**Foot-mounted helical gear motor with brake**

**Who needs it and why**
- Builders of slow conveyors need one compact drive that turns the conveyor and holds its load when power goes off.

**What it must do**
- Turn at 7.5 to 10 rpm and give at least 350 Nm, continuously, from three-phase 400 V, 50 Hz.
- Bear a sideways chain pull of 6 kN at the middle of the shaft end.
- Hold 350 Nm at the output with no power.
- Let one person release the brake by hand with less than 60 N. It must apply again by itself on letting go.
- Let a fitter take up brake wear on site with hand tools.

**Limits**
- Overall: 580 mm long, 280 mm wide, 300 mm high.
- Mass: 40 kg at most, lifted by a hoist hook.
- Dusty halls with some splashing: IP54.

**What it fits**
- Flat base with four M12 bolts on 150 mm across and 195 mm along. The front pair is 30 mm behind the output shoulder.
- Shaft axis 130 mm above the base.
- Shaft end 35 k6 x 70 mm, with a DIN 6885 key 10 x 8 x 56 and an M12 centre thread for drawing hubs on.
- Supply cable 8 mm across and sensor cable 5.5 mm across. The customer's cabinet holds a motor breaker, a contactor and a thermistor relay.

**Making it**
- 10,000 a year.
- We are a gear and small-motor works with our own foundry.
- We cannot grind tooth flanks.
- We cast aluminium only as casting alloys, not as pure metal.

# The design

**What 350 Nm at walking pace asks for**

At 8.7 rpm, 350 Nm is 350 x 0.914 = 320 W. With about 5% lost in the gears the motor must give some 340 W, so I take the 370 W size. A four-pole motor with 8% slip turns at 1,380 rpm and gives 370 / 144.5 = 2.56 Nm.

I size the gears for 400 Nm, about what the motor's rated power gives without losses (370 / 0.914 = 405 Nm), and the shaft end for 7 kN sideways. The third load case is standstill: 350 Nm trying to turn the unit backward.

**Three stages, because two do not fit over the base**

The ratio is about 158. Split evenly over two stages, each needs 12.6. A last pinion of 16 teeth at module 1.5 would then drive a wheel 312 mm across, and its 156 mm radius does not fit above a base 130 mm below the shaft. Giving the first stage more only moves the size to its wheel.

Three stages of 87/14, 91/19 and 85/16 teeth give 158.1 to 1, and the largest wheel is 134 mm over its tips.

**Folding the shafts under the output**

The output shaft could run through to a bearing in the rear wall, with the motor beside it. A flange of 80 mm radius next to a bearing seat of 36 mm puts the axes 116 mm apart. That makes the unit about 300 mm wide side by side, or 326 mm high with the motor on top.

I stop the output shaft at an inner wall instead and put the motor behind it, its axis 20.7 mm lower. The two countershafts lie side by side about 60 mm above the base. Oil up to 68 mm covers their centres, while the output and motor bearings stay above it and are sealed and greased.

**Teeth that stay as hobbed**

The last mesh carries 400 / 0.066 = 6.1 kN. Without flank grinding I allow 1,300 MPa on case-hardened 16MnCr5. A face width of 40 mm brings the estimate to 990 MPa, or 1,250 MPa with load factors. The two earlier wheels need only 16 and 12 mm. Wheel and pinion on each countershaft have the same hand, so their thrusts partly cancel.

**A shaft end that takes a chain**

The 7 kN acts 70.5 mm ahead of the middle of the front bearing. That is 494 Nm, or 79 MPa of bending in the 40 mm journal. Notches make that at most 2.5 x 79 = 198 MPa, and C45 bears some 250 in rotation. The front bearing is a 6308 and the inner one a 6207. A shoulder and a bore circlip locate the front bearing; the inner one floats.

**Holding the load where it is lightest**

The gears can be driven backward, so the brake must hold everything. On the output shaft, two friction faces at 34.4 mm effective radius and a friction of 0.28 would need 350 / (2 x 0.28 x 0.0344) = 18 kN of spring force. On the motor shaft the load is only 350 / 158.1 = 2.2 Nm. I ask for at least twice that, since the brake must also stop a moving load.

Three springs of 91 N press an armature and a lined disc against the motor's rear shield and give 5.3 Nm. At the wear limit, a gap of 0.6 mm instead of 0.3, they still give 5.1 Nm. A 180 V coil in a ductile iron magnet pulls the armature off; its pull is estimated at 420 N, warm and worn, against 265 N of springs. A rectifier in the terminal box feeds it from two motor phases.

Three threaded sleeves space the magnet from the shield. Turning them resets the gap, and their plain shanks guide the armature. A yoke on two pins draws the armature back through two screws when its lever is pulled, and two light springs return it.

**A motor our foundry can cast**

The stator is 110 mm across and 56 mm long, pressed into a finned aluminium frame. The rotor cage has to be A356, which conducts only 39% as well as copper, so its 18 bars and end rings are made large enough to keep the slip at 8%. A fan under a steel cowl blows along the fins. The lugs of the rear shield are narrow, so that they leave most of the channels open.

**How each family is made at 10,000 a year**

- The housing and both shields are sand-cast iron, with draft and machining stock. The gear shafts' bearing bores are cut from the output side, each shaft's in one clamping. The rear seats are blind, so they need no seals.
- Cover, frame, terminal box and lid are die-cast A380. They need even walls and ribs along the pull.
- Wheels are forged with hollows beside the web, then hobbed and hardened. Pinions are hobbed from bar and need run-out for the hob. Shafts are turned and ground.
- Motor cores, armature, disc and yoke are stamped. Fan and coil bobbin are moulded. The brake hub is sintered.
- Bearings, lip seals, caps, circlips, keys, glands, terminal board, rectifier, thermistor, eyebolt and breather are bought.

**Building through a hole in the top**

1. Stand the housing output upward. Put the rear bearings in their blind seats.
2. Pass the warmed wheels through the 144 x 93 mm top opening, and feed each shaft in from the front: fast, slow, then output. Fit circlips, seal and caps.
3. Fit gasket, cover, plugs, breather and eyebolt.
4. Build the motor on its flange shield, then the brake, fan and cowl. Fit the terminal box over the leads and connect them.
5. Turn the motor pinion into mesh and screw the flange down. Fill with 0.95 litre of oil, and fit glands and lid.
6. The installer connects the cables with only the lid off.

**Verdict on each target**

- Speed: met, 1,380 / 158.1 = 8.7 rpm, between 7.5 and 10.
- Torque: 385 Nm estimated after losses, against 350; to be tested.
- Continuous duty: winding and oil temperatures are to be tested.
- Side pull: met, sized for 7 kN against 6. With the teeth's share, up to 2.6 kN with their thrust, the 6308 carries at most 7 x 170.5 / 100 + 2.6 = 14.5 kN, for some 43,000 hours.
- Holding 350 Nm: met. The brake holds 5.1 x 158.1 = 806 Nm with worn linings, and the gears are sized for 400 Nm.
- Hand release: met by calculation. About 300 N x 17 mm / 133 mm is 38 N at the middle of the grip, or about 46 N with friction of 0.2, against 60. The springs re-apply the brake.
- Wear reset: met, with hand tools, but the load must be secured, the slot strip and cowl come off and the dust band be rolled aside first. The fan leaves only 25 mm behind the brake screws, so they need a short key.
- Size: met, at 524 mm long, 250 mm wide and 262.5 mm high, against 580, 280 and 300. The lever is the highest point, and pulling it lowers it.
- Mass: not shown yet. I estimate about 37 kg with its oil, against 40, so the first unit must be weighed. The M8 eyebolt bears 140 kg.
- IP54: to be tested. The oil room, motor and terminal box have gaskets, O-rings and lip seals, and the brake has a dust band. The two release screws pass through the magnet with 0.25 mm of clearance and no seal, which is the weak point; each needs a seal, which isn't in the model yet.
- Base, shaft end and cables: met, with 14 mm foot holes and two M16 glands, except that the shaft end's lower limit must rise from 0 to the +0.002 mm of k6.
- Volume and shop limits: met. No flank is ground and no pure aluminium is cast.

**What I trade away**

- The last mesh has only about 4% in hand on flank stress. Its load factors must be worked out to ISO 6336 before release, and the face widened if they grow.
- The middle bearing of the slow countershaft, a 6204, carries up to about 4.2 kN. On a rating near 13 kN that is roughly 10,000 to 12,000 hours at full torque, the shortest life in the unit. The buyer must say whether that is enough; if not, it needs a larger bearing.
- The brake slips only at about 840 to 1,040 Nm at the output, depending on the linings' friction, so a load that drives the stopped unit backward can overload the teeth before the brake gives. They do not break: at 1,040 Nm the tooth roots of the last pinion see about 15,800 / (40 x 1.5) x 4.4 = 1,160 MPa (4.4 for tooth form and notch), where case-hardened teeth bear some 2,000 MPa at rest. The shafts see at most about 150 MPa in twist and the hardened key of the middle wheel 590 MPa. A chain pull that grows in step, to 7 x 1,040 / 400 = 18.2 kN, bends the 40 mm journal with 79 x 2.6 = 205 MPa, which C45 still bears. But bearings can be dented: the 6204, at 4.2 x 1,040 / 400 = 10.9 kN on a static rating near 6.6 kN, and the 6308, where the chain alone, 170.5 mm ahead of a rear bearing 100 mm behind it, puts 18.2 x 170.5 / 100 = 31 kN on a rating of 24 kN. This stays open until the buyer says how hard a load can push: above 400 x 6.6 / 4.2 = 629 Nm, weaker brake springs or larger bearings are needed.
- The setting sleeves are thin at the thread, so their screws are tightened lightly and held by thread lock.
- On an inverter, or linked for 230 V, the brake needs its own switched 400 V supply.

design.py (build123d, millimetres) builds the pieces and their assembly, and ends with product, the parts list, where each made piece names the folder of its shop programs. Its other words: bodies: what moves as one, the first standing still; joins: how the copies of a body hold; joints: a tree, each at 0 in the pose drawn; after: joints that move first; stops: copies that meet at the end of a range; couples: gears, screws, belts and cables; followers: pushed along until they touch; springs: their two ends; order: each copy with the way it comes from, and how far; show: about six seconds of the product at work; in_place: wound, tied or threaded where it sits; yearly: how many are made in a year; spec: the ratings, loads, sizes and flows of such a product; lead: screwed in along its way; harnesses: wires and cables with their ends, holds and runs, cut to length; fills: oil, gas, sand, potting or vacuum in a vessel, not drawn; tolerances: datums, sizes and fits that matter, by piece. Part 1 of 3:

FILE: design.py
"""Foot-mounted three-stage helical gear motor with spring brake: 370 W, 1380 to 8.7 rpm."""
from functools import cache
from math import acos, atan, atan2, cos, degrees, dist, pi, radians, sin, tan

from build123d import *


def polar(r, angle):
    return r * cos(radians(angle)), r * sin(radians(angle))


def ring_of(r, angles):
    return [polar(r, a) for a in angles]


def pitch_r(g):
    return g["module"] * g["teeth"] / 2 / cos(radians(g["helix"]))


def tip_r(g):
    return pitch_r(g) + g["module"] * (1 + g["shift"])


def twist(g):
    return degrees(tan(radians(g["helix"])) / pitch_r(g))


def toward(a, b):
    """The direction from axis a to axis b, clockwise as seen from the output end."""
    return degrees(atan2(a[1] - b[1], b[0] - a[0]))


def beside(axis, r, angle):
    return axis[0] + polar(r, angle)[0], axis[1] - polar(r, angle)[1]


# Gears; y is where the teeth begin, counted back from the output shoulder
MOTOR_PINION = dict(module=1, teeth=14, helix=17, shift=0.3, y=166, width=15)
INPUT_WHEEL = dict(module=1, teeth=87, helix=-17, shift=-0.3, y=167, width=12)
FAST_PINION = dict(module=1, teeth=19, helix=-19.5, shift=0.3, y=144, width=21)
MIDDLE_WHEEL = dict(module=1, teeth=91, helix=19.5, shift=-0.3, y=147, width=16)
SLOW_PINION = dict(module=1.5, teeth=16, helix=15, shift=0.3, y=82, width=48)
OUTPUT_WHEEL = dict(module=1.5, teeth=85, helix=-15, shift=-0.3, y=85, width=40)  # 990 MPa on the flanks at 400 Nm and 1250 with load factors, where unground ones bear 1300
PRESSURE_ANGLE, BACKLASH = 20, 0.06

# Axes (x, z)
OUTPUT, MOTOR = (0, 130), (0, 109.3)
SLOW = beside(OUTPUT, pitch_r(SLOW_PINION) + pitch_r(OUTPUT_WHEEL), 64)
FIRST, SECOND, SPAN = pitch_r(MOTOR_PINION) + pitch_r(INPUT_WHEEL), pitch_r(FAST_PINION) + pitch_r(MIDDLE_WHEEL), dist(MOTOR, SLOW)
FAST = beside(MOTOR, FIRST, toward(MOTOR, SLOW) + degrees(acos((FIRST**2 + SPAN**2 - SECOND**2) / (2 * FIRST * SPAN))))

# Standard parts
BEARINGS = {6308: (40, 90, 23), 6207: (35, 72, 17), 6303: (17, 47, 14), 6204: (20, 47, 14), 6202: (15, 35, 11), 6203: (17, 40, 12)}
OPEN, SEALED = (6303, 6204, 6202), ("6308-2RS", "6207-2RS", "6303-2RS", "6203-2RS")  # in the oil bath; above it and in the motor, greased for life
BORE_CLIPS = {90: (93.5, 3, 3.15), 47: (49.5, 1.75, 1.85), 35: (37, 1.5, 1.6)}  # DIN 472: groove diameter, clip, groove width
SHAFT_CLIPS = {35: (33, 1.5, 1.6), 17: (16.2, 1, 1.1), 15: (14.3, 1, 1.1), 10: (9.6, 1, 1.1)}  # DIN 471, likewise
KEYS = {10: (8, 5, 3.3), 6: (6, 3.5, 2.8), 5: (5, 3, 2.3), 3: (3, 1.8, 1.4)}  # DIN 6885 by width: height, depth in shaft, in hub
HEXAGONS = {5: (8, 3.5), 6: (10, 4), 8: (13, 5.3)}  # ISO 4017: across flats, head
PITCH = {4: 0.7, 5: 0.8, 6: 1, 8: 1.25, 12: 1.75}
TAP_DEPTH = {4: 9.5, 5: 11.5, 6: 11, 8: 15, 12: 28}
SHIM, END_PLAY, GASKET, SQUEEZED = 0.3, 0.15, 1, 0.85
O_RING, RING_CHAMFER = 1.5, 2.1  # at the root of each spigot: squeezed by 18%, it fills 80% of the chamfer
LEAD_IN = (0.7, 1.2)  # wide, deep: 30 degrees at the mouth of each seal's and cap's bore

# Housing
DRAFT, PARTING = 1.5, 155
LEAN = tan(radians(DRAFT))
NOSE_Y, PAD_Y, CAP_Y, FRONT_Y, TOP_Z, BELLY_Z = 7, 50, 57, 61, 198, 5
NOSE_R, PAD_CORNER, PAD_SIDE, PAD_TOP = 50, (53.5, 43), 61.5, 60.5
FOOT_Y, FOOT_LENGTH, FOOT_Z, FOOT_INNER = 10, 235, 30, 44.5
FOOT_HOLE, FOOT_HOLES = 14, [(x, y) for x in (-75, 75) for y in (30, 225)]  # M12 bolts on 150 x 195
FLANK = [(105.5, -12), (105.5, 22), (96, 33), (94, 42), (96, 51), (93, 61), (93, 87), (96, 96), (92.5, 105), (92.5, 112), (95, 117), (95, 122)]  # x, z at the front wall
FLANK_TOP = (82, 212)
BACK_Y, FLANGE_Y, FLANGE_D, SPIGOT_D, SPIGOT = 203, 210, 160, 110, 6
RECESS_Y = FLANGE_Y - SPIGOT - 0.5
FLANGE_SCREWS = ring_of(71, range(0, 360, 90))
WALL, INNER_WALL, REAR_SEATS, OPENING = 8, (128, 143), 182, (72, 75, 168)  # opening: half width, from, to
FRONT_BOSS, REAR_BOSSES = 81, 183.5  # their raw faces stay 4 from the wheels
TROUGH_R, TROUGH_L, SUMP = 53.5, 24, 40  # the floor dips to clear the middle wheel by 4.5, over a pad beside the sole that keeps it 6 thick
EYE_Y, EYE_Z = 193.5, 206
OUTPUT_SEAT, INNER_SEAT, SLOW_SEAT, MIDDLE_SEAT, FAST_SEAT = 24, 127, 68, 130, 133  # front faces of the bearings
# Bores, all from the output side: axis, diameter, the y at which they end
BORES = [(OUTPUT, 90, OUTPUT_SEAT + 23), (OUTPUT, 72, INNER_WALL[1] + 2), (SLOW, 47, REAR_SEATS + 14), (FAST, 35, REAR_SEATS + 11)]
RELIEFS = [(SLOW, 34.5, REAR_SEATS + 15), (FAST, 26, REAR_SEATS + 12)]  # the floors of the blind seats touch only the outer rings
CAP_FACE = CAP_Y - 0.3
CAP_FACES = [(SLOW, 50, CAP_FACE), (FAST, 38, CAP_FACE)]
MOUTHS = [(OUTPUT, 90, NOSE_Y), (SLOW, 47, CAP_FACE), (FAST, 35, CAP_FACE)]
CLIPS = [(OUTPUT, 90, OUTPUT_SEAT - END_PLAY, -1), (SLOW, 47, SLOW_SEAT - SHIM - END_PLAY, -1), (FAST, 35, FAST_SEAT - SHIM - END_PLAY, -1)]  # axis, bore, the face that the circlip holds, its side
STOCK = 2.5

# Cover
COVER_W, COVER_L, COVER_T, RIB = 171, 121, 6.5, 3.4
COVER_RIBS = [(66, 18), (44, 18), (0, 21), (-44, 18), (-66, 18)]  # x, width
COVER_LEDGES, COVER_NOTCHES = [(65, 20), (22.5, 25)], 140  # x, width; how far apart
COVER_Y, COVER_Z, COVER_STEP = FRONT_Y + COVER_L / 2, TOP_Z + SQUEEZED, FRONT_Y + COVER_L + 1.5
COVER_SCREWS = [(x, y) for x in (-78.5, -26, 26, 78.5) for y in (-53.5, 0, 53.5) if y or abs(x) > 26]


# Wheels: teeth, bore, key, hub diameter, hub from, hub to, web
WHEELS = {"output": (OUTPUT_WHEEL, 38, 10, 56, 79, INNER_SEAT, 14), "middle": (MIDDLE_WHEEL, 19, 6, 32, MIDDLE_SEAT + 14, 166, 8), "input": (INPUT_WHEEL, 16, 5, 27, 165, REAR_SEATS, 6)}
HUB_BORE, FAN_BORE = (15, 5), (9.9, 3)  # bore, key
SOCKET_D, SOCKET_L, CROSS_PIN_D, CROSS_PIN_Y = 10, 15, 3, 187  # the motor pinion's shank is pressed into the rotor shaft and pinned
SPACERS = {"output": (40, 49, WHEELS["output"][4] - OUTPUT_SEAT - 23), "slow": (18, 22.5, REAR_SEATS - WHEELS["middle"][5])}  # bore, outside, length
SPACER_EDGE = 0.5

# Motor
SHIELD_Y, MOTOR_SEAT, FRAME_Y, FRAME_L, FRAME_R, FIN_R = 195, 208, 220, 120, 60, 68.5
SHIELD_NOSE, SHIELD_HUB = 43, 17
CORE_Y, CORE_L, CORE_BORE, AIR_GAP, SLOTS, END_TURNS, ROTOR_BORE = 252, 56, 65, 0.3, 24, 22, 22
BARS, BAR_TOP, BAR_FOOT = 18, (29.2, 2.45), (21.5, 1.3)  # place and radius of a bar's round ends: the teeth between carry 1.8 T
SKEW, END_RING = 360 / SLOTS, (17, 14)  # by one stator slot; inner radius, length
STATOR_PIN, STATOR_PIN_D = Location((-51.5, 0, 42), (0, -90, 0)), 4  # holds the core when the warm frame lets go
THERMISTOR = Location((-40, -8, CORE_L + END_TURNS / 2), (0, -90, 0))
REAR_Y, LUG, LUG_R, REAR_SEAT = FRAME_Y + FRAME_L, 11, 70, 332
TIE_ANGLES, COWL_SCREWS, TIE_LUG, COWL_LUG = range(45, 360, 90), (70, 110, 250, 290), 13, 9  # narrow lugs, behind tie screws and fins, leave the air its way
TIE_L, TIE_THREAD, TIE_WIRE = 140, 16, 4.5  # M5; the shank keeps the size of the wire
TIES, COWL_R = ring_of(64, TIE_ANGLES), LUG_R + 0.2
NECK_X, NECK_Y, NECK_L, NECK_W = 74, 256, 76, 56
GROMMET, GROMMET_D, GROMMET_WALL = (-66, 8), 7, 4.6  # the brake cable enters the neck beside the winding's leads
BRIDGE, BRIDGE_X, CAGE_R = (23, 3.5), FIN_R + 0.2, 31.8
NECK_SCREWS = [(a, b) for a in (-31, 31) for b in (-20.5, 20.5)]
END_TURN_D, THERMISTOR_L = 101, 9
LEADS_Y, LEADS = 317, (16, 24)  # the window's edges stay clear of the sleeved leads
FRAME_EARTH = Location((-67, 15, 66), (0, -90, -90))  # a post in the neck, bonded to the terminal box
FAN_Y, FAN_HUB, FAN_R, COWL_Y, COWL_L, COWL_T, COWL_BEND = 425, 16, 62, 336, 118, 1, 12
BLADES = 9
GRILLE, MESH = [(x, y) for x in range(-48, 49, 8) for y in range(-48, 49, 8) if 15 < dist((x, y), (0, 0)) < 52], 6

# Terminal box
BOX, BOX_Y, BOX_H, LID_H, LID_SEAT, BOX_WALL, POST = 111, 305, 32, 34, 29, 3, 14
LID_SCREWS = [(a, b) for a in (-48, 48) for b in (-48, 48)]
BOX_SCREWS = [(NECK_Y + NECK_L / 2 - BOX_Y + a, b) for a, b in NECK_SCREWS]
BOARD, RECTIFIER, SENSOR_BLOCK, EARTH, BOND = (-17, 0), (-14, 38), (-2, -38), (36, 37), (33, 0)  # mains below, the thermistor's circuit above
BUSH, BUSH_D, BUSH_BORE = (6, 0), 30, 25  # the box drops over the leads with their lugs on
POSTS = [(BOARD[0], -9), (BOARD[0], 9), (RECTIFIER[0] - 22, RECTIFIER[1]), (RECTIFIER[0] + 22, RECTIFIER[1]), SENSOR_BLOCK]
GLANDS = [Location((BOX / 2 - 1, b, 17), (0, 90, 0)) for b in (-15, 15)]  # M16x1.5
BOX_AT = Plane((-NECK_X - SQUEEZED, BOX_Y, MOTOR[1]), (0, 1, 0), (-1, 0, 0)).location

# Terminals and cables
UNIT_FOOT, BOARD_H, COLLAR, STUD_H, STUD_ROWS, STUD_PITCH = 8, 12, 2.5, 26, 20, 18
TONGUE, NUT_H, WASHER_T = 0.8, 3.2, 0.5  # ring lug or star link; nut and lock washer M4
LINES, STAR, BRAKE_FEED = ("U1", "V1", "W1"), ("W2", "U2", "V2"), ("U1", "V1")  # rows to IEC 60034-8
TERMINALS = {name: (BOARD[0] + side * STUD_ROWS / 2, n * STUD_PITCH) for side, row in ((1, LINES), (-1, STAR)) for n, name in enumerate(row, -1)}
LOWER_DECK = POST + BOARD_H + COLLAR  # the winding's lugs stay clamped under nuts of their own
UPPER_DECK = LOWER_DECK + TONGUE + WASHER_T + NUT_H
TOP_LUG = {name: UPPER_DECK + TONGUE * (name in BRAKE_FEED) for name in TERMINALS}
RECTIFIER_H, RECTIFIER_PITCH, SENSOR_W, SENSOR_PITCH, SENSOR_ENTRY, ENTRY_D = 20, 7.5, 16, 16, 8, 3.2
SUPPLY_D, SENSOR_D, BRAKE_CABLE_D = 8, 5.5, 4.2
CABLE_END, GLAND_GRIP, JACKET_END = 80, 8.5, -13  # from a gland's seat

# Brake
BRAKE_Y, BRAKE_D, BRAKE_BORE, HUB_Y, HUB_L, SPLINES = 355, 114, 35, 352, 16, 12
LINING, DISC_T, ARMATURE_T, GAP, MAGNET_L = (56, 80, 3), 2, 4.6, 0.3, 27
ARMATURE_Y = BRAKE_Y + 2 * LINING[2] + DISC_T
MAGNET_Y = ARMATURE_Y + ARMATURE_T + GAP
YOKE_Y = MAGNET_Y + MAGNET_L
COIL_ROOM, BOBBIN, BOBBIN_WALL, COIL_D, MAGNET_EDGE = (47, 80, 21), (47.4, 79, 20), 1.2, 78, 4  # bore, outside, length
STUD_R, GUIDE_D, PULL_D, POCKET, PLAY = 47.5, 8.4, 7.5, 18, 1
STUDS, SPRINGS, PULLS = ring_of(STUD_R, (90, 210, 330)), ring_of(STUD_R, (30, 150, 270)), ring_of(46, (0, 180))
BRAKE_SPRING = dict(wire=1.4, outer=9, active_coils=8, free_length=26.5, fitted_length=POCKET + GAP)  # 3 x 91 N: 5.3 Nm new and 5.1 worn, at a friction of 0.28
RETURN_SPRING = dict(wire=0.7, outer=7, active_coils=12, free_length=34, fitted_length=POCKET + GAP + ARMATURE_T + PLAY)
SLEEVE_FLATS, SLEEVE_HEAD, SLEEVE_SHANK, SLEEVE_L, SLEEVE_BORE, SLEEVE_THREAD, SLEEVE_ROOM = 10, 4, 13, 23, 5.3, 14, (8.5, 2.5)
YOKE_T, BEND_R, ARM, EAR, EAR_X, PIVOT = 4, 6, (-9, 10), (-20, 10), 56, (13, 9)  # pivot: under the axis and the yoke's heel, which lifts off; ahead of the magnet's back
LEVER_W, LEVER_BEND, GRIP, CRANK, PIVOT_HOLE, RELEASE = 8, 84, 70, 20, 6.1, 4.3
PIN_D, PIN_DEPTH = 6, 15
PINS = [Location((s * (BRAKE_D / 2 - PIN_DEPTH), PIVOT[0], MAGNET_L - PIVOT[1]), (0, s * 90, 0)) for s in (1, -1)]
COIL_LEAD, LEAD_HOLE = polar(31, 130), 7
CLIP_ANGLE, CLIP_EYE, CLIP_W, CLIP_T = 138, (0, 10, 4), 9, 1.2
CABLE_CLIP = Rot(0, 0, CLIP_ANGLE) * Location((BRAKE_D / 2, 0, 18), (0, 90, 0))  # keeps the cable off fan, cowl and lever
LEVER_SLOT, STRIP_L = (9.2, 70), 58  # a strip shuts the slot ahead of the lever; the 7 behind it are 20 from the blades

# Shafts: front end; (diameter, end) of each step; (diameter, loaded face, way) of each circlip; (width, length, middle, diameter) of each key
OUTPUT_SHAFT = dict(y=-70, steps=[(35, 0), (47, OUTPUT_SEAT), (40, 47), (39.95, 78.5), (38.03, INNER_SEAT - 0.5), (35, 149)], clips=[(35, INNER_SEAT + 17 + SHIM, 1)],
                    keys=[(10, 56, -35, 35), (10, 45, 102.5, 38)])  # end 35 k6 x 70 to DIN 748
SLOW_SHAFT = dict(y=SLOW_SEAT, steps=[(17, 82), (20, 143.5), (19.01, 165.5), (17.9, 181.5), (17, 196)], clips=[], keys=[(6, 20, 154.5, 19)])
FAST_SHAFT = dict(y=FAST_SEAT, steps=[(15, 144), (16.01, 181.5), (15, 193)], clips=[], keys=[(5, 12, 174, 16)])
PINION_SHANK = dict(y=MOTOR_PINION["y"], steps=[(SOCKET_D + 0.02, 195)], clips=[], keys=[])
ROTOR_SHAFT = dict(y=181, steps=[(16, 203), (17, MOTOR_SEAT + 14), (21.5, CORE_Y - 1), (22.04, CORE_Y + CORE_L), (24, REAR_SEAT), (17, HUB_Y), (14.97, FAN_Y), (9.97, FAN_Y + FAN_HUB + 3)],
                   clips=[(17, MOTOR_SEAT - END_PLAY, -1), (15, HUB_Y + HUB_L + END_PLAY, 1), (10, FAN_Y + FAN_HUB + END_PLAY, 1)],
                   keys=[(5, 12, HUB_Y + HUB_L / 2, 15), (3, 12, FAN_Y + FAN_HUB / 2, 10)])


def meshed(axis, gear, turn, mate_axis, mate, near):
    """The turn of a mate whose teeth fall into the gaps of gear, closest to near."""
    line, pitch = toward(axis, mate_axis), 360 / mate["teeth"]
    angle = line + 180 + ((line - turn) * gear["teeth"] / 360 - 0.5) * pitch - twist(mate) * (gear["y"] - mate["y"])
    return angle + round((near - angle) / pitch) * pitch


OUTPUT_TURN = 45
SLOW_TURN = meshed(OUTPUT, OUTPUT_WHEEL, OUTPUT_TURN, SLOW, SLOW_PINION, -90)
FAST_TURN = meshed(SLOW, MIDDLE_WHEEL, SLOW_TURN, FAST, FAST_PINION, -90)
ROTOR_TURN = meshed(FAST, INPUT_WHEEL, FAST_TURN, MOTOR, MOTOR_PINION, -90)


def across(y, axis=(0, 0)):
    """The plane square to the shafts at y, with x and z as its coordinates; it looks toward the output."""
    return Plane((axis[0], y, axis[1]), (1, 0, 0), (0, -1, 0))


def on(axis, y, turn=0):
    """Lays a piece's z along a shaft axis, from y backward."""
    return Location((axis[0], y, axis[1]), (-90, 0, 0)) * Rot(0, 0, turn)


BREATHER = Location((-72, FRONT_Y + 0.5, 165.5), (90, 0, 0))  # oil ports M10x1
PLUGS = [Location((96, 87, 68), (0, 90, 0)), on((0, 17), BACK_Y - 0.5)]  # level; drain


def turned(profile, radius=0):
    """A body of revolution about z from corners (r, z) or (r, z, fillet); radius rounds all of them."""
    with BuildPart() as body:
        with BuildSketch(Plane.XZ) as section:
            Polygon(*[p[:2] for p in profile], align=None)
            for r, z, size, *_ in [(*p, radius) for p in profile]:
                if r and size:
                    fillet(section.vertices().sort_by_distance((r, z))[0], size)
        revolve(axis=Axis.Z)
    return body.part


def tube(inner, outer, length, z=0):
    return turned([(inner / 2, z), (outer / 2, z), (outer / 2, z + length), (inner / 2, z + length)])


def drafted(outline, height, angle):
    """An outline raised along z, narrowing by the draft angle."""
    with BuildPart() as body:
        extrude(outline, height)
        draft(body.faces().filter_by(Axis.Z, reverse=True), Plane.XY, angle)
    return body.part


def tapped(d):
    """A blind tapped hole down from z = 0, drilled two pitches deeper than its thread."""
    core, depth, end = round(d - PITCH[d] + 0.01, 1) / 2, TAP_DEPTH[d], TAP_DEPTH[d] + 2 * PITCH[d]
    return turned([(0, 0), (d / 2, 0), (d / 2, -depth), (core, -depth), (core, -end), (0, -end - 0.6 * core)])


def cored(depth):
    """The cored lead of an M5 hole in a die casting, down from z = 0."""
    return turned([(0, 0), (1.95, 0), (1.4, -depth), (0, -depth)])


def mouth(d, wide, deep):
    """The chamfer of a bore that begins at z = 0."""
    return turned([(0, 0), (d / 2 + wide, 0), (d / 2, deep), (0, deep)])


def groove(table, d, face, side):
    """Diameter, front and width of the groove for a circlip on that side of a face."""
    floor, clip, width = table[d]
    return floor, face + (clip - width if side > 0 else -clip), width


def at_y(shapes, y):
    return shapes.filter_by(lambda s: abs(s.bounding_box().min.Y - y) + abs(s.bounding_box().max.Y - y) < 0.01)


def raised(outline, height, root, edge):
    """A boss on the front wall, blended into it."""
    with BuildPart() as boss:
        with BuildSketch(across(FRONT_Y, MOTOR)):
            Rectangle(160, 180)
        extrude(amount=-2)
        extrude(across(FRONT_Y) * outline, height, taper=5)
        fillet(at_y(boss.faces(), FRONT_Y)[0].inner_wires()[0].edges(), root)
        fillet(at_y(boss.edges(), FRONT_Y - height), edge)
    return boss.part


@cache
def housing_outside():
    """The casting without its core, drafted both ways from the parting."""
    foot_end, swell = FOOT_Y + FOOT_LENGTH, (PARTING - FRONT_Y) * LEAN
    with BuildPart() as half:
        with BuildSketch(Plane.YZ):
            Polygon((FRONT_Y, -12), (BACK_Y, -12), (BACK_Y, TOP_Z + STOCK), (PARTING, TOP_Z + STOCK + swell), (FRONT_Y, TOP_Z + STOCK), align=None)
        extrude(amount=120)
        for y, grow in ((FOOT_Y, 0), (PARTING, swell + 0.2), (foot_end, 0)):  # foot rail
            with BuildSketch(across(y)) as rail:
                x, z = FOOT_INNER - grow, FOOT_Z - 0.5 + grow
                Polygon((x, -12), (120, -12), (120, z), (x + 5, z), (x, z - 6), align=None)
                fillet(rail.vertices().filter_by(lambda v: v.X < 100 and v.Y > 0), 3)
        loft(ruled=True)
        for y, radius in ((FRONT_Y, 6), (BACK_Y, 4), (FOOT_Y, 2.5), (foot_end, 2.5)):
            fillet(at_y(half.edges(), y).filter_by(lambda e: 0 < e.center().Z < 40 and 30 < e.center().X < 110), radius)
        with BuildSketch(across(PARTING, (swell, 0)), mode=Mode.PRIVATE) as flank:  # bowed and fluted side
            with BuildLine():
                FilletPolyline(*FLANK, radius=6)
                TangentArc(FLANK[-1], FLANK_TOP, tangent=(0, 1))
                Polyline(FLANK_TOP, (130, FLANK_TOP[1]), (130, -12), FLANK[0])
            make_face()
        for way in (-1, 1):
            extrude(flank.sketch, 160, dir=(-LEAN, way, 0), mode=Mode.SUBTRACT)
        fillet(half.edges().filter_by(lambda e: e.bounding_box().min.X > 80 and e.bounding_box().max.Y < FRONT_Y + 0.1), 2)
        with BuildSketch(across(PARTING, (90 + swell, 77)), mode=Mode.PRIVATE) as side_pad:
            RectangleRounded(12.4, 42, 2)
        for length in (PARTING - 76, PARTING - 190):
            extrude(side_pad.sketch, length, taper=DRAFT)
        with BuildSketch(Plane.YZ):  # stock under the soles
            Polygon((0, -STOCK), (0, -20), (foot_end + 5, -20), (foot_end + 5, -STOCK), (PARTING, -STOCK - 3), align=None)
        extrude(amount=120, mode=Mode.SUBTRACT)
        for y in (FOOT_Y, PARTING, foot_end):  # belly between the rails
            grow = (abs(y - PARTING) * LEAN - swell)
            with BuildSketch(across(y, (0, -20))):
                RectangleRounded(2 * (42.5 + grow), 2 * (20 + BELLY_Z + grow), 3)
        loft(ruled=True, mode=Mode.SUBTRACT)
    with BuildSketch() as pad:
        (x, z), mid = PAD_CORNER, OUTPUT[1]
        with BuildLine():
            for s in (-1, 1):
                ThreePointArc((-x, mid + s * z), (0, mid + s * PAD_TOP), (x, mid + s * z))
                ThreePointArc((s * x, mid - z), (s * PAD_SIDE, mid), (s * x, mid + z))
        make_face()
        fillet(pad.vertices(), 7)
    with BuildSketch() as eyes:
        for axis, r in ((FAST, 22), (SLOW, 28)):
            with Locations(axis):
                Circle(r)
        with Locations((2, 68)):
            Rectangle(26, 20)
        fillet(eyes.vertices().filter_by(lambda v: abs(v.X) < 16), 3.5)
    with BuildPart() as casting:
        add(half.part)
        mirror(about=Plane.YZ)
        add(raised(pad.sketch, FRONT_Y - PAD_Y, 6, 3))
        add(raised(eyes.sketch, FRONT_Y - CAP_Y, 3, 1.5))
        with BuildSketch(Plane.XY.offset(OUTPUT[1])) as nose:
            root = NOSE_R + (PAD_Y - NOSE_Y) * LEAN
            Polygon((0, NOSE_Y - STOCK), (NOSE_R, NOSE_Y - STOCK), (root, PAD_Y), (root + 5, PAD_Y), (root + 5, FRONT_Y), (0, FRONT_Y), align=None)
            fillet(nose.vertices().sort_by_distance((root, PAD_Y))[0], 4)
        revolve(axis=Axis((0, 0, OUTPUT[1]), (0, 1, 0)))
        with BuildSketch(across(BACK_Y, MOTOR)):  # motor flange
            Circle(FLANGE_D / 2)
        extrude(amount=BACK_Y - FLANGE_Y - STOCK, taper=3)
        with BuildSketch(across(PARTING, (0, TOP_Z))):  # eyebolt boss
            RectangleRounded(26, 2 * (EYE_Z + STOCK + 1 - TOP_Z), 3)
        extrude(amount=PARTING - BACK_Y, taper=DRAFT)
        with BuildSketch(across(PARTING, (SLOW[0], 0))):  # pad under the trough
            RectangleRounded(SUMP, 9, 2)
        extrude(amount=SUMP / 2, both=True, taper=DRAFT)
    return casting.part


@cache
def housing_core():
    """The oil room round the inner wall and the bearing bosses, with its openings"""
    front, back, wall_y = FRONT_Y + WALL, BACK_Y - WALL, sum(INNER_WALL) / 2
    with BuildPart() as core:
        with BuildSketch(across(PARTING)) as room:
            Polygon((-88, 7.5), (88, 7.5), (89, 135), (84, 180), (-84, 180), (-89, 135), align=None)
            fillet(room.vertices().group_by(Axis.Y)[0], 28)
            fillet(room.vertices().filter_by(lambda v: v.Y > 100), 8)
        extrude(amount=PARTING - front, taper=DRAFT)
        extrude(room.sketch, PARTING - back, taper=DRAFT)
        fillet(at_y(core.edges(), front) + at_y(core.edges(), back), 3)
        with BuildSketch(across(wall_y)):  # inner wall, with a way for the oil
            with Locations((0, 80)):
                Rectangle(200, 160)
            with Locations((-62, 30)):
                Circle(15, mode=Mode.SUBTRACT)
        extrude(amount=5, both=True, mode=Mode.SUBTRACT)
        fillet(core.edges(Select.LAST).filter_by(lambda e: e.bounding_box().size.Y < 0.01 and e.center().Z < 159), 3)
        with BuildSketch(across(wall_y)):
            for axis, r in ((OUTPUT, 43), (SLOW, 30), (FAST, 24)):
                with Locations(axis):
                    Circle(r)
        extrude(amount=wall_y - INNER_WALL[0], both=True, taper=5, mode=Mode.SUBTRACT)
        with BuildSketch(across(PARTING, SLOW)):
            Circle(TROUGH_R)
            split(bisect_by=Plane.XZ.offset(TROUGH_R - 10))
        extrude(amount=TROUGH_L / 2, both=True, taper=DRAFT)
        bosses = [(SLOW, 31, front - 1, FRONT_BOSS), (SLOW, 29.5, back + 1, REAR_BOSSES), (FAST, 24, back + 1, REAR_BOSSES)]
        for axis, r, start, end in bosses + [((x, MOTOR[1] + z), 10, back + 1, back - 10) for x, z in FLANGE_SCREWS]:
            with BuildSketch(across(start, axis)):
                Circle(r)
            extrude(amount=start - end, taper=3, mode=Mode.SUBTRACT)
        with BuildSketch(across(PARTING, (0, TOP_Z + 8))) as opening:  # under the cover
            RectangleRounded(2 * OPENING[0], 64, 5)
        extrude(amount=PARTING - OPENING[1], taper=DRAFT)
        extrude(opening.sketch, PARTING - OPENING[2], taper=DRAFT)
        add(on(OUTPUT, INNER_WALL[0] - 1) * tube(0, 67, INNER_WALL[1] - INNER_WALL[0] + 2))
        for axis, r, start, end in ((OUTPUT, 41.5, front + 1, NOSE_Y - 25), (MOTOR, 27, back - 1, FLANGE_Y + 25)):
            with BuildSketch(across(start, axis)):
                Circle(r)
            extrude(amount=start - end, taper=DRAFT)
    return core.part


def make_housing():
    with BuildPart() as housing:
        add(housing_outside())
        add(housing_core(), mode=Mode.SUBTRACT)
        with BuildSketch(Plane.YZ):  # soles, nose, cover face and eyebolt seat
            Polygon((NOSE_Y, 0), (260, 0), (260, EYE_Z), (COVER_STEP, EYE_Z), (COVER_STEP, TOP_Z), (NOSE_Y, TOP_Z), align=None)
        extrude(amount=120, both=True, mode=Mode.INTERSECT)
        for axis, d, end in BORES + RELIEFS + CAP_FACES:
            add(on(axis, 0) * tube(0, d, end), mode=Mode.SUBTRACT)
        for d, end in ((FLANGE_D + 2, FLANGE_Y), (SPIGOT_D, RECESS_Y)):
            add(on(MOTOR, end) * tube(0, d, FLANGE_Y + 5 - end), mode=Mode.SUBTRACT)
        add([on(axis, y) * mouth(d, *LEAD_IN) for axis, d, y in MOUTHS] + [on(MOTOR, FLANGE_Y) * mouth(SPIGOT_D, RING_CHAMFER, -RING_CHAMFER)], mode=Mode.SUBTRACT)
        for axis, *clip in CLIPS:
            d, y, width = groove(BORE_CLIPS, *clip)
            add(on(axis, y) * tube(0, d, width), mode=Mode.SUBTRACT)
        with Locations(*FOOT_HOLES):
            add(tube(0, FOOT_HOLE, FOOT_Z + 3), mode=Mode.SUBTRACT)
        with Locations(*[(x, COVER_Y + y, TOP_Z) for x, y in COVER_SCREWS]):
            add(tapped(6), mode=Mode.SUBTRACT)
        with Locations((0, EYE_Y, EYE_Z)):
            add(tapped(8), mode=Mode.SUBTRACT)
        with Locations(on(MOTOR, FLANGE_Y)), Locations(*FLANGE_SCREWS):
            add(tapped(8), mode=Mode.SUBTRACT)
        with Locations(BREATHER, *PLUGS):
            add([tube(0, 10, 12, -12), tube(0, 15, 3)], mode=Mode.SUBTRACT)
    return housing.part


def cover_notches():
    """To lever the cover off."""
    with BuildPart() as notches:
        with BuildSketch(), GridLocations(COVER_NOTCHES, COVER_L, 2, 2):
            RectangleRounded(3.5, 5, 1)
        extrude(amount=0.8, taper=10)
    return notches.solids()


def make_cover():
    with BuildPart() as cover:
        with BuildSketch(Plane.XZ) as section:
            wave = [(COVER_W, COVER_T)] + [(x + side * w / 2, COVER_T + RIB * (not side)) for x, w in COVER_RIBS for side in (1, 0, -1)]
            Polygon((-COVER_W, 0), (COVER_W, 0), *wave, (-COVER_W, COVER_T), align=None)
            fillet(section.vertices().filter_by(lambda v: abs(v.X) < COVER_W / 2), 7)
        extrude(amount=COVER_L, both=True)
        with BuildSketch():
            RectangleRounded(COVER_W, COVER_L, 4)
        extrude(amount=12, taper=3, mode=Mode.INTERSECT)
        with BuildSketch():  # ledges on the rim
            for x, width in COVER_LEDGES:
                with GridLocations(2 * x, COVER_L - 2, 2, 2):
                    RectangleRounded(width, 3.6, 1)
        extrude(amount=2.5, taper=5)
        add(cover_notches(), mode=Mode.SUBTRACT)
        with BuildSketch():
            RectangleRounded(COVER_W - 30, COVER_L - 30, 8)
        extrude(amount=3, taper=20, mode=Mode.SUBTRACT)
        with Locations(*COVER_SCREWS):
            add(turned([(0, 0), (3.3, 0), (3.6, COVER_T), (9.5, COVER_T), (10.5, 12), (0, 12)]), mode=Mode.SUBTRACT)
    return cover.part


def gasket(outer, inner, holes, d):
    with BuildPart() as sheet:
        with BuildSketch():
            add(outer)
            add(inner, mode=Mode.SUBTRACT)
            with Locations(*holes):
                Circle(d / 2, mode=Mode.SUBTRACT)
        extrude(amount=GASKET)
    return sheet.part


def room(length, width, screws, reach):
    """The inside of a box whose corners are filled for screws."""
    with BuildSketch() as inside:
        Rectangle(length, 2 * (abs(screws[0][1]) - reach))
        Rectangle(2 * (abs(screws[0][0]) - reach), width)
        fillet(inside.vertices().filter_by(lambda v: abs(v.X) < length / 2 - 1 and abs(v.Y) < width / 2 - 1), reach)
        fillet(inside.vertices().filter_by(lambda v: abs(v.X) > length / 2 - 0.01 or abs(v.Y) > width / 2 - 0.01), 2)
    return inside.sketch


def make_cover_gasket():
    return gasket(RectangleRounded(COVER_W, COVER_L, 4), RectangleRounded(COVER_W - 28, COVER_L - 28, 4), COVER_SCREWS, 6.6)


def make_neck_gasket():
    return gasket(RectangleRounded(NECK_L, NECK_W - 1, 3), room(NECK_L - 8, NECK_W - 9, NECK_SCREWS, 6), NECK_SCREWS, 5.5)


def make_lid_gasket():
    return gasket(RectangleRounded(BOX, BOX, 6), room(BOX - 8, BOX - 8, LID_SCREWS, 6), LID_SCREWS, 5.5)


def teeth(g):
    """Helical involute teeth from z = 0, where one of them points along x."""
    m, z, r = g["module"], g["teeth"], pitch_r(g)
    slope = tan(radians(PRESSURE_ANGLE))
    angle = atan(slope / cos(radians(g["helix"])))
    base, root = r * cos(angle), tip_r(g) - 2.25 * m
    half = (pi / 2 + 2 * g["shift"] * slope - BACKLASH / m) / z + tan(angle) - angle
    low = max(base, root + 0.3 * m)
    flank = [(q, degrees(half - tan(acos(base / q)) + acos(base / q))) for q in (low + (tip_r(g) - low) * k / 4 for k in range(5))]
    rising, falling = [polar(q, -a) for q, a in flank], [polar(q, a) for q, a in flank[::-1]]
    with BuildLine() as tooth:
        Spline(*rising)
        ThreePointArc(rising[-1], (tip_r(g), 0), falling[0])
        Spline(*falling)
        ThreePointArc(falling[-1], polar(root, 180 / z), polar(low, 360 / z - flank[0][1]))
    outline = Wire([edge.rotate(Axis.Z, 360 * k / z) for k in range(z) for edge in tooth.edges()])
    return Solid.extrude_linear_with_rotation(Face(outline), (0, 0, 0), (0, 0, g["width"]), twist(g) * g["width"])


def keyed_bore(d, key, length, stock=0, taper=0):
    with BuildPart() as bore:
        with BuildSketch():
            Circle(d / 2 - stock)
            Rectangle(d / 2 + KEYS[key][2], key, align=(Align.MIN, Align.CENTER))
        extrude(amount=length, taper=taper)
    return bore.part


def dishes(name):
    """The forged hollows on both sides of a wheel's web."""
    g, _, _, hub, start, _, web = WHEELS[name]
    middle, inner, outer, high = g["y"] - start + g["width"] / 2, hub / 2 + 3, round(tip_r(g) - 6.5 * g["module"]), g["width"] / 2 + 6
    lean = (high - web / 2) * tan(radians(8))
    return [turned([(inner + lean, middle + s * web / 2), (outer - lean, middle + s * web / 2), (outer, middle + s * high), (inner, middle + s * high)], 3) for s in (-1, 1)]


def wheel(name):
    g, bore, key, hub, start, end, _ = WHEELS[name]
    with BuildPart() as gear:
        with Locations((0, 0, g["y"] - start)):
            add(teeth(g))
        add(tube(0, hub, end - start))
        add(dishes(name), mode=Mode.SUBTRACT)
        add(keyed_bore(bore, key, end - start), mode=Mode.SUBTRACT)
    return gear.part


def make_output_wheel():
    return wheel("output")


def make_middle_wheel():
    return wheel("middle")


def make_input_wheel():
    return wheel("input")


def shaft_outline(s):
    """The steps as (r, z), chamfered; a very low step is a lead-in cone. Before grinding, "stock" lies on some diameters."""
    points, z, sizes, stock = [], 0, [0] + [d for d, _ in s["steps"]] + [0], s.get("stock", {})
    for before, after, (d, end) in zip(sizes, sizes[2:], s["steps"]):
        r, more, length = d / 2, stock.get(d, 0), end - s["y"]
        for other, at, way in ((before, z, 1), (after, length, -1)):
            edge = 0 if d - other < 3 or d == s.get("square") else 1 if d > 30 and d - other > 5 else 0.5
            if 0 < d - other < 1.2:
                points += [(other / 2 + stock.get(other, 0), at), (r + more, at + way * (1 + 2 * more))][::way]
            else:
                points += [(r - edge, at), (r + more, at + way * (edge + more))][::way] if edge else [(r + more, at)]
        z = length
    return list(dict.fromkeys(points))


def grooves(s):
    return [groove(SHAFT_CLIPS, d, y - s["y"], side) for d, y, side in s["clips"]]


def shaft(s, pinion=None):
    outline = shaft_outline(s)
    with BuildPart() as part:
        add(turned([(0, 0), *outline, (0, outline[-1][1])]))
        for d, z, width in grooves(s):
            add(tube(d, d + 3, width, z), mode=Mode.SUBTRACT)
        for width, length, y, d in s["keys"]:
            add(Pos(d / 2 - KEYS[width][1], 0, y - s["y"]) * make_key(width, length), mode=Mode.SUBTRACT)
        if pinion:
            add(Pos(0, 0, pinion["y"] - s["y"]) * teeth(pinion))
    return part.part


def make_output_shaft():
    with BuildPart() as part:
        add(shaft(OUTPUT_SHAFT))
        add([turned([(0, 0), (9, 0), (6.5, 4.3), (6.5, 9.5), (0, 9.5)]), Rot(180, 0, 0) * tapped(12)], mode=Mode.SUBTRACT)  # DIN 332 D M12
    return part.part


def make_slow_pinion_shaft():
    return shaft(SLOW_SHAFT, SLOW_PINION)


def make_fast_pinion_shaft():
    return shaft(FAST_SHAFT, FAST_PINION)


def cross_pin(s):
    """Where the pinion's pin enters the first step of a shaft."""
    return Location((s["steps"][0][0] / 2, 0, CROSS_PIN_Y - s["y"]), (0, 90, 0))


def make_motor_pinion():
    with BuildPart() as pinion:
        add(shaft(PINION_SHANK, MOTOR_PINION))
        with Locations(cross_pin(PINION_SHANK)):
            Hole(CROSS_PIN_D / 2)
    return pinion.part


def make_rotor_shaft():
    r = SOCKET_D / 2
    with BuildPart() as part:
        add(shaft(ROTOR_SHAFT))
        add([mouth(SOCKET_D, *LEAD_IN), turned([(0, 0), (r, 0), (r, SOCKET_L), (r - 0.1, SOCKET_L), (r - 0.1, SOCKET_L + 1), (0, SOCKET_L + 4)])], mode=Mode.SUBTRACT)
        with Locations(cross_pin(ROTOR_SHAFT)):
            Hole(CROSS_PIN_D / 2)
    return part.part


def spacer_ring(name):
    with BuildPart() as ring:
        add(tube(*SPACERS[name]))
        chamfer(ring.edges().filter_by(GeomType.CIRCLE), SPACER_EDGE)
    return ring.part


def make_output_spacer():
    return spacer_ring("output")


def make_slow_spacer():
    return spacer_ring("slow")


def make_flinger():
    return tube(15.5, 34, 2)


def register(start, end):
    """The shields' spigot, with its lead-ins."""
    r = SPIGOT_D / 2
    return turned([(0, start), (r - 0.5, start), (r, start + 0.5), (r, end - 0.5), (r - 0.5, end), (0, end)])


def flange_shield_casting():
    """z = 0 is the flange's seat."""
    return turned([(15, -17), (23, -17), (24, -SPIGOT - 2, 3), (57, -SPIGOT - 2), (58, -2, 2), (82.4, -2), (82.5, 0), (82, 12), (57.5, 12, 2), (57, 18.5), (50, 18.5), (49, 4, 3), (31, 4, 3), (30, 19), (21, 19), (20.3, 0.5, 3), (14.3, 0.5), (14.2, 0)])


def make_flange_shield():
    nose, seat, back = SHIELD_Y - FLANGE_Y, MOTOR_SEAT - FLANGE_Y, FRAME_Y - FLANGE_Y
    floor, z, width = groove(BORE_CLIPS, 47, seat + 14 + END_PLAY, 1)
    with BuildPart() as shield:
        add([tube(0, SHIELD_NOSE, -nose, nose), register(-SPIGOT, back + SPIGOT), tube(0, FLANGE_D, back), tube(0, 80, SHIELD_HUB)])
        add(flange_shield_casting(), mode=Mode.INTERSECT)
        Hole(35 / 2)  # seal
        add(Pos(0, 0, nose) * mouth(35, *LEAD_IN), mode=Mode.SUBTRACT)
        add([tube(0, 47, 25, seat), tube(0, floor, width, z)], mode=Mode.SUBTRACT)  # bearing 6303 and circlip
        for places, d in ((FLANGE_SCREWS, 9), (TIES, 5)):
            with Locations(*places):
                Hole(d / 2)
    return shield.part


def neck_pocket():
    """The hollow of the frame's neck and the opening for the leads."""
    top = Plane((-NECK_X - 1, 0, NECK_Y + NECK_L / 2 - FRAME_Y), (0, 0, 1), (-1, 0, 0))
    with BuildPart() as pocket:
        extrude(top * room(NECK_L - 8, NECK_W - 9, NECK_SCREWS, 5), -24, taper=2)
        add([tube(0, 2 * FRAME_R - 2, FRAME_L), FRAME_EARTH * turned([(0, 0), (4.3, 0), (5.1, -15), (0, -15)])], mode=Mode.SUBTRACT)
        with BuildSketch(top), Locations((LEADS_Y - NECK_Y - NECK_L / 2, 0)):
            RectangleRounded(*LEADS, 4)
        extrude(amount=-24, taper=2)
        with Locations(top), Locations(*NECK_SCREWS):
            add(cored(20))
    return pocket.part


def frame_outside(stock=0):
    """Tube, fins and neck; the fins stop short of the flange screws."""
    parting = Plane.XY.offset(NECK_Y - FRAME_Y)
    fins = [a for a in range(-140, 141, 10)]
    with BuildPart() as frame:
        for angles, length in ((fins, REAR_Y + stock - NECK_Y), ([a for a in fins if 30 <= a % 90 <= 60], FRAME_Y - stock - NECK_Y)):
            with BuildSketch(parting):
                Circle(FRAME_R)
                with Locations(*[Rot(0, 0, a) for a in angles]):
                    Polygon((FRAME_R - 1, -2.1), (FIN_R, -1.6), (FIN_R, 1.6), (FRAME_R - 1, 2.1), align=None)
            extrude(amount=length, taper=0.6)
        with BuildSketch(Plane.YZ.offset(-FRAME_R + 12)), Locations((0, NECK_Y + NECK_L / 2 - FRAME_Y)):
            Trapezoid(NECK_W, NECK_L, 89.3)
        extrude(amount=FRAME_R - 12 - NECK_X)
        with BuildSketch(parting):  # a bridge over three fins takes the gate
            Rectangle(BRIDGE_X, BRIDGE[0], align=(Align.MIN, Align.CENTER))
        extrude(amount=BRIDGE[1])
    return frame.part


def make_motor_frame():
    r, edge = SPIGOT_D / 2, RING_CHAMFER
    with BuildPart() as frame:
        add(frame_outside())
        add(turned([(0, 0), (r + edge, 0), (r, edge), (r, FRAME_L - edge), (r + edge, FRAME_L), (0, FRAME_L)]), mode=Mode.SUBTRACT)  # stator seat, and room for the O-rings
        add([neck_pocket(), FRAME_EARTH * tapped(4), Pos(0, 0, CORE_Y - FRAME_Y) * STATOR_PIN * tube(0, STATOR_PIN_D, 10)], mode=Mode.SUBTRACT)
        with Locations(*[Location((-NECK_X, b, NECK_Y + NECK_L / 2 - FRAME_Y + a), (0, -90, 0)) for a, b in NECK_SCREWS]):
            add(tapped(5), mode=Mode.SUBTRACT)
        with Locations((*GROMMET, NECK_Y + NECK_L - FRAME_Y)):
            add(tube(0, GROMMET_D, 6, -6), mode=Mode.SUBTRACT)
    return frame.part


def slots():
    with BuildSketch() as all_slots:
        with PolarLocations(0, SLOTS):
            Polygon((33.5, -2.3), (46.5, -4), (46.5, 4), (33.5, 2.3), align=None)
        fillet(all_slots.vertices(), 1.5)
    return all_slots.sketch


def stator_stack():
    with BuildPart() as core:
        with BuildSketch():
            Circle((SPIGOT_D + 0.1) / 2)
            Circle(CORE_BORE / 2, mode=Mode.SUBTRACT)
            add(slots(), mode=Mode.SUBTRACT)
            with PolarLocations(CORE_BORE / 2, SLOTS):
                Rectangle(4, 2.2, mode=Mode.SUBTRACT)
        extrude(amount=CORE_L)
    return core.part


def make_stator_core():
    with BuildPart() as core:
        add(stator_stack())
        add(STATOR_PIN * tube(0, STATOR_PIN_D, 5), mode=Mode.SUBTRACT)
    return core.part


def make_stator_winding():
    with BuildPart() as winding:
        extrude(Pos(0, 0, -2) * slots(), CORE_L + 4)  # with the slot liners
        for z in (-END_TURNS, CORE_L + 2):
            add(tube(CORE_BORE + 1.5, END_TURN_D, END_TURNS - 2, z))
        rims = winding.edges().group_by(Axis.Z)
        fillet(rims[0] + rims[-1], 7)
        add(THERMISTOR * tube(0, 3.1, 12), mode=Mode.SUBTRACT)
    return winding.part


def bars():
    with BuildSketch() as bar:
        for x, r in (BAR_TOP, BAR_FOOT):
            with Locations((x, 0)):
                Circle(r)
        Polygon(BAR_TOP, BAR_FOOT, *[(x, -r) for x, r in (BAR_FOOT, BAR_TOP)], align=None)
    skewed = Solid.extrude_linear_with_rotation(bar.face(), (0, 0, 0), (0, 0, CORE_L), SKEW)
    return [place * skewed for place in PolarLocations(0, BARS).local_locations]


def make_rotor_core(stock=0):
    with BuildPart() as core:
        add(tube(ROTOR_BORE - 2 * stock, CORE_BORE - 2 * (AIR_GAP - stock), CORE_L))
        add(bars(), mode=Mode.SUBTRACT)
    return core.part


def end_rings():
    inner, length = END_RING
    with BuildPart() as ends:
        for z, high in ((0, -length), (CORE_L, length)):
            add(turned([(inner, z), (CAGE_R, z), (CAGE_R - 0.7, z + high), (inner + 1, z + high)]))
    return ends.part


def make_rotor_cage():
    with BuildPart() as cage:
        add([end_rings(), *bars()])
    return cage.part


def brake_shield_casting():
    """z = 0 is the seat on the frame."""
    with BuildPart() as shield:
        add(turned([(17.5, -12), (26, -12), (27, 6, 3), (41, 6, 3), (42, -8), (57, -8), (57.5, -2, 2), (60.5, -2), (61, 12), (60.5, 17), (15, 17), (14.2, 12), (14.6, 4), (17, 4, 2)]))
        with BuildSketch(Plane.XY.offset(LUG + 1)) as lugs:
            for angles, width in ((TIE_ANGLES, TIE_LUG), (COWL_SCREWS, COWL_LUG)):
                with Locations(*[Rot(0, 0, a) * Pos(62, 0) for a in angles]):
                    RectangleRounded(20, width, 2)
        extrude(amount=1, taper=2)
        extrude(lugs.sketch, -LUG - 3, taper=2)
    return shield.part


def make_brake_shield():
    face, seat = BRAKE_Y - REAR_Y, REAR_SEAT - REAR_Y
    with BuildPart() as shield:
        add([tube(0, 70, 10, seat - 2), register(-SPIGOT, 1), tube(0, 2 * LUG_R, LUG), tube(0, BRAKE_D, face)])
        add(brake_shield_casting(), mode=Mode.INTERSECT)
        add([tube(0, 40, 16, seat - 2), tube(0, BRAKE_BORE, face)], mode=Mode.SUBTRACT)  # bearing 6203, free to slide, and its wave washer
        with Locations(*TIES):
            Hole(2.75)
        with Locations(*[(*p, face) for p in STUDS]):
            add(tapped(5), mode=Mode.SUBTRACT)
        with Locations(*radial(LUG_R, LUG / 2)):
            add(tapped(4), mode=Mode.SUBTRACT)
    return shield.part


def radial(r, z):
    return [Rot(0, 0, a) * Location((r, 0, z), (0, 90, 0)) for a in COWL_SCREWS]


def spline(play=0):
    with BuildSketch() as outline:
        Circle(12.5 + play)
        with PolarLocations(13, SPLINES):
            RectangleRounded(4 + 2 * play, 3 + 2 * play, 0.8)
    return outline.sketch


def make_brake_hub():
    with BuildPart() as hub:
        extrude(spline(), HUB_L)
        add(keyed_bore(*HUB_BORE, HUB_L), mode=Mode.SUBTRACT)
    return hub.part


def make_brake_disc():
    with BuildPart() as disc:
        with BuildSketch():
            Circle(LINING[1] / 2)
            add(spline(0.12), mode=Mode.SUBTRACT)
        extrude(amount=DISC_T)
    return disc.part


def make_brake_lining():
    return tube(*LINING)


def make_armature():
    with BuildPart() as armature:
        add(tube(BRAKE_BORE, BRAKE_D - 1, ARMATURE_T))
        for places, d in ((STUDS, GUIDE_D), (PULLS, PULL_D)):
            with Locations(*places):
                Hole(d / 2)
    return armature.part


def make_magnet_body():
    with BuildPart() as magnet:
        add(tube(BRAKE_BORE, BRAKE_D, MAGNET_L))
        chamfer(magnet.edges().group_by(Axis.Z)[-1].sort_by(SortBy.RADIUS)[-1], MAGNET_EDGE)
        with Locations(*PINS):
            add(tube(0, PIN_D, PIN_DEPTH), mode=Mode.SUBTRACT)
        add([tube(*COIL_ROOM), Pos(*COIL_LEAD) * tube(0, LEAD_HOLE, MAGNET_L), CABLE_CLIP * tapped(4)], mode=Mode.SUBTRACT)
        for places, d, depth in ((SPRINGS, 10, POCKET), (PULLS, 8, POCKET), (STUDS, *SLEEVE_ROOM), (STUDS, 8, SLEEVE_THREAD), (STUDS, 7, POCKET), (STUDS + PULLS, 5.5, MAGNET_L)):  # M8x1 at the studs
            with Locations(*places):
                add(tube(0, d, depth), mode=Mode.SUBTRACT)
    return magnet.part


def bobbin_room(d):
    """Bobbin and winding as one ring, on the floor of the magnet's groove."""
    bore, end = BOBBIN[0] / 2, COIL_ROOM[2]
    return turned([(bore, end - BOBBIN[2]), (d / 2, end - BOBBIN[2]), (d / 2, end), (bore + 0.2, end)])


def window(d):
    """The room between the bobbin's cheeks, which thin toward the rim."""
    r, start, end = BOBBIN[0] / 2 + BOBBIN_WALL, COIL_ROOM[2] - BOBBIN[2] + BOBBIN_WALL, COIL_ROOM[2] - BOBBIN_WALL
    flare = (d / 2 - r) * tan(radians(0.75))
    return turned([(r, start), (d / 2, start - flare), (d / 2, end + flare), (r, end)])


def make_coil_bobbin():
    """Keeps the winding off the iron; its spout lines the hole and grips the cable's jacket, whose end is potted with the coil."""
    bore, outside, length = BRAKE_CABLE_D / 2, LEAD_HOLE / 2 - 0.1, MAGNET_L - COIL_ROOM[2]
    with BuildPart() as bobbin:
        add(bobbin_room(BOBBIN[1]))
        add(window(BOBBIN[1]), mode=Mode.SUBTRACT)
        with Locations((*COIL_LEAD, COIL_ROOM[2])):
            add(turned([(0, 0), (outside, 0), (outside - 0.1, length), (0, length)]))
            add(turned([(0, -2), (bore - 0.1, -2), (bore, length), (0, length)]), mode=Mode.SUBTRACT)
    return bobbin.part

def make_brake_coil():
    return window(COIL_D)


def make_coil_potting():
    with BuildPart() as resin:
        add(tube(*COIL_ROOM[:2], COIL_ROOM[2] - 0.3, 0.3))
        add([tube(0, COIL_D, BOBBIN[2], COIL_ROOM[2] - BOBBIN[2]), make_coil_bobbin()], mode=Mode.SUBTRACT)
    return resin.part


def hexagon(flats, height, z=0):
    with BuildPart() as head:
        with BuildSketch(Plane.XY.offset(z)):
            RegularPolygon(flats / 2, 6, major_radius=False)
        extrude(amount=height)
        add(turned([(0, z), (flats, z), (flats, z + height - flats / 4), (flats / 2 - 0.1, z + height), (0, z + height)]), mode=Mode.INTERSECT)
    return head.part


def make_tie_screw():
    flats, high = HEXAGONS[5]
    with BuildPart() as screw:
        with BuildSketch():
            RegularPolygon(flats / 2, 6, major_radius=False)
        extrude(amount=high)
        add(tube(0, TIE_WIRE, TIE_L, -TIE_L))
        fillet(screw.edges().filter_by(GeomType.CIRCLE).sort_by(Axis.Z)[-1], 0.3)
        add(tube(0, 5, TIE_THREAD, -TIE_L))
    return screw.part


def make_setting_sleeve():
    """Screws into the magnet (M8x1), stands on the shield, sets the gap and guides the armature."""
    with BuildPart() as sleeve:
        with BuildSketch():
            RegularPolygon(SLEEVE_FLATS / 2, 6, major_radius=False)
        extrude(amount=SLEEVE_HEAD)
        add(turned([(0, 0), (4, 0), (4, SLEEVE_L - 0.7), (3.3, SLEEVE_L), (0, SLEEVE_L)]))
        Hole(SLEEVE_BORE / 2)
    return sleeve.part


def spring(s):
    return tube(s["outer"] - 2 * s["wire"], s["outer"], s["fitted_length"])


def make_brake_spring():
    return spring(BRAKE_SPRING)


def make_return_spring():
    return spring(RETURN_SPRING)


def yoke_outline():
    """The flat of the yoke between its bends, with the lever along y."""
    with BuildSketch() as outline:
        Circle(36)
        Rectangle(2 * EAR_X, 2 * ARM[1])
        Polygon((14, 0), (LEVER_W / 2, 64), (LEVER_W / 2, LEVER_BEND), (-LEVER_W / 2, LEVER_BEND), (-LEVER_W / 2, 64), (-14, 0), align=None)
        Circle(18, mode=Mode.SUBTRACT)
        with Locations((0, ARM[0])):
            Rectangle(3 * EAR_X, 40, align=(Align.CENTER, Align.MAX), mode=Mode.SUBTRACT)
        Polygon((EAR_X - 5, ARM[0]), (EAR_X - 1, EAR[0]), (EAR_X, EAR[0]), (EAR_X, ARM[0]), align=None)
        mirror(about=Plane.YZ)
        fillet(outline.vertices().filter_by(lambda v: v.Y < 50 and abs(v.X) < EAR_X - 2), 3)
        with Locations(*[(x, 0.7) for x, _ in PULLS]):
            SlotOverall(8, 5.6, rotation=90, mode=Mode.SUBTRACT)
    return outline.sketch


def ear_outline():
    """An ear, along x from the end of its bend."""
    with BuildSketch() as outline:
        end = PIVOT[1] - BEND_R + 11
        Polygon((0, EAR[0]), (end, EAR[0]), (end, 0), (4, EAR[1]), (0, EAR[1]), align=None)
        fillet(outline.vertices().filter_by(lambda v: v.X > 0), 4)
    return outline.sketch


def grip_outline():
    with BuildSketch() as outline:
        Rectangle(LEVER_W, GRIP, align=(Align.CENTER, Align.MIN))
        fillet(outline.vertices().group_by(Axis.Y)[-1], 4)
    return outline.sketch


def make_release_lever():
    with BuildPart() as lever:
        extrude(yoke_outline(), YOKE_T)
        ear, crank = Axis((EAR_X, 0, -BEND_R), (0, 1, 0)), Axis((0, LEVER_BEND, YOKE_T + BEND_R), (1, 0, 0))
        for side, axis, angle, flap in ((Axis.X, ear, 90, Pos(EAR_X, 0) * ear_outline()), (Axis.Y, crank, CRANK, Pos(0, LEVER_BEND) * grip_outline())):
            revolve(lever.faces().sort_by(side)[-1], axis, angle)
            extrude(flap.rotate(axis, angle), YOKE_T)
        with Locations(Location((EAR_X, -PIVOT[0], -PIVOT[1]), (0, 90, 0))):
            Hole(PIVOT_HOLE / 2)
        mirror(about=Plane.YZ)
    return lever.part


def make_dust_band():
    """Its two beads are 2 mm under the shield and the magnet; between them it clears the armature."""
    bead, inner, outer = BRAKE_D / 2 - 1, BRAKE_D / 2 - 0.1, BRAKE_D / 2 + 2.3
    return turned([(bead, 0), (outer, 0), (outer, 22), (bead, 22), (bead, 19), (inner, 17.5), (inner, 4.5), (bead, 3)])


def fan_moulding():
    with BuildPart() as fan:
        add(turned([(0, 0), (48, 0), (47.9, 2.5), (9, 2.5), (8.6, FAN_HUB), (0, FAN_HUB)]))
        with BuildSketch(mode=Mode.PRIVATE) as blade:
            Rectangle(FAN_R - 18, 2.4)
        with PolarLocations((FAN_R + 18) / 2, BLADES):
            add(drafted(blade.sketch, 20, 1))
        add(keyed_bore(*FAN_BORE, FAN_HUB, stock=0.3, taper=-0.55), mode=Mode.SUBTRACT)
    return fan.part


def make_fan():
    with BuildPart() as fan:
        add(fan_moulding())
        Hole(FAN_BORE[0] / 2)  # a push fit
    return fan.part


def cup(grow):
    with BuildPart() as form:
        add(tube(0, 2 * (COWL_R + grow), COWL_L - COWL_T + grow))
        fillet(form.edges().sort_by(Axis.Z)[-1], COWL_BEND + grow)
    return form.part


def make_fan_cowl():
    with BuildPart() as cowl:
        add(cup(COWL_T))
        add(cup(0), mode=Mode.SUBTRACT)
        with BuildSketch(Plane.XY.offset(COWL_L)), Locations(*GRILLE):
            RectangleRounded(MESH, MESH, 1)
        extrude(amount=-COWL_T, mode=Mode.SUBTRACT)
        with BuildSketch(Plane.XZ):
            RectangleRounded(LEVER_SLOT[0], 2 * LEVER_SLOT[1], 2)
        extrude(amount=LUG_R + 5, mode=Mode.SUBTRACT)
        with Locations(*radial(LUG_R, REAR_Y + LUG / 2 - COWL_Y)):
            Cylinder(2.5, 6, mode=Mode.SUBTRACT)
    return cowl.part
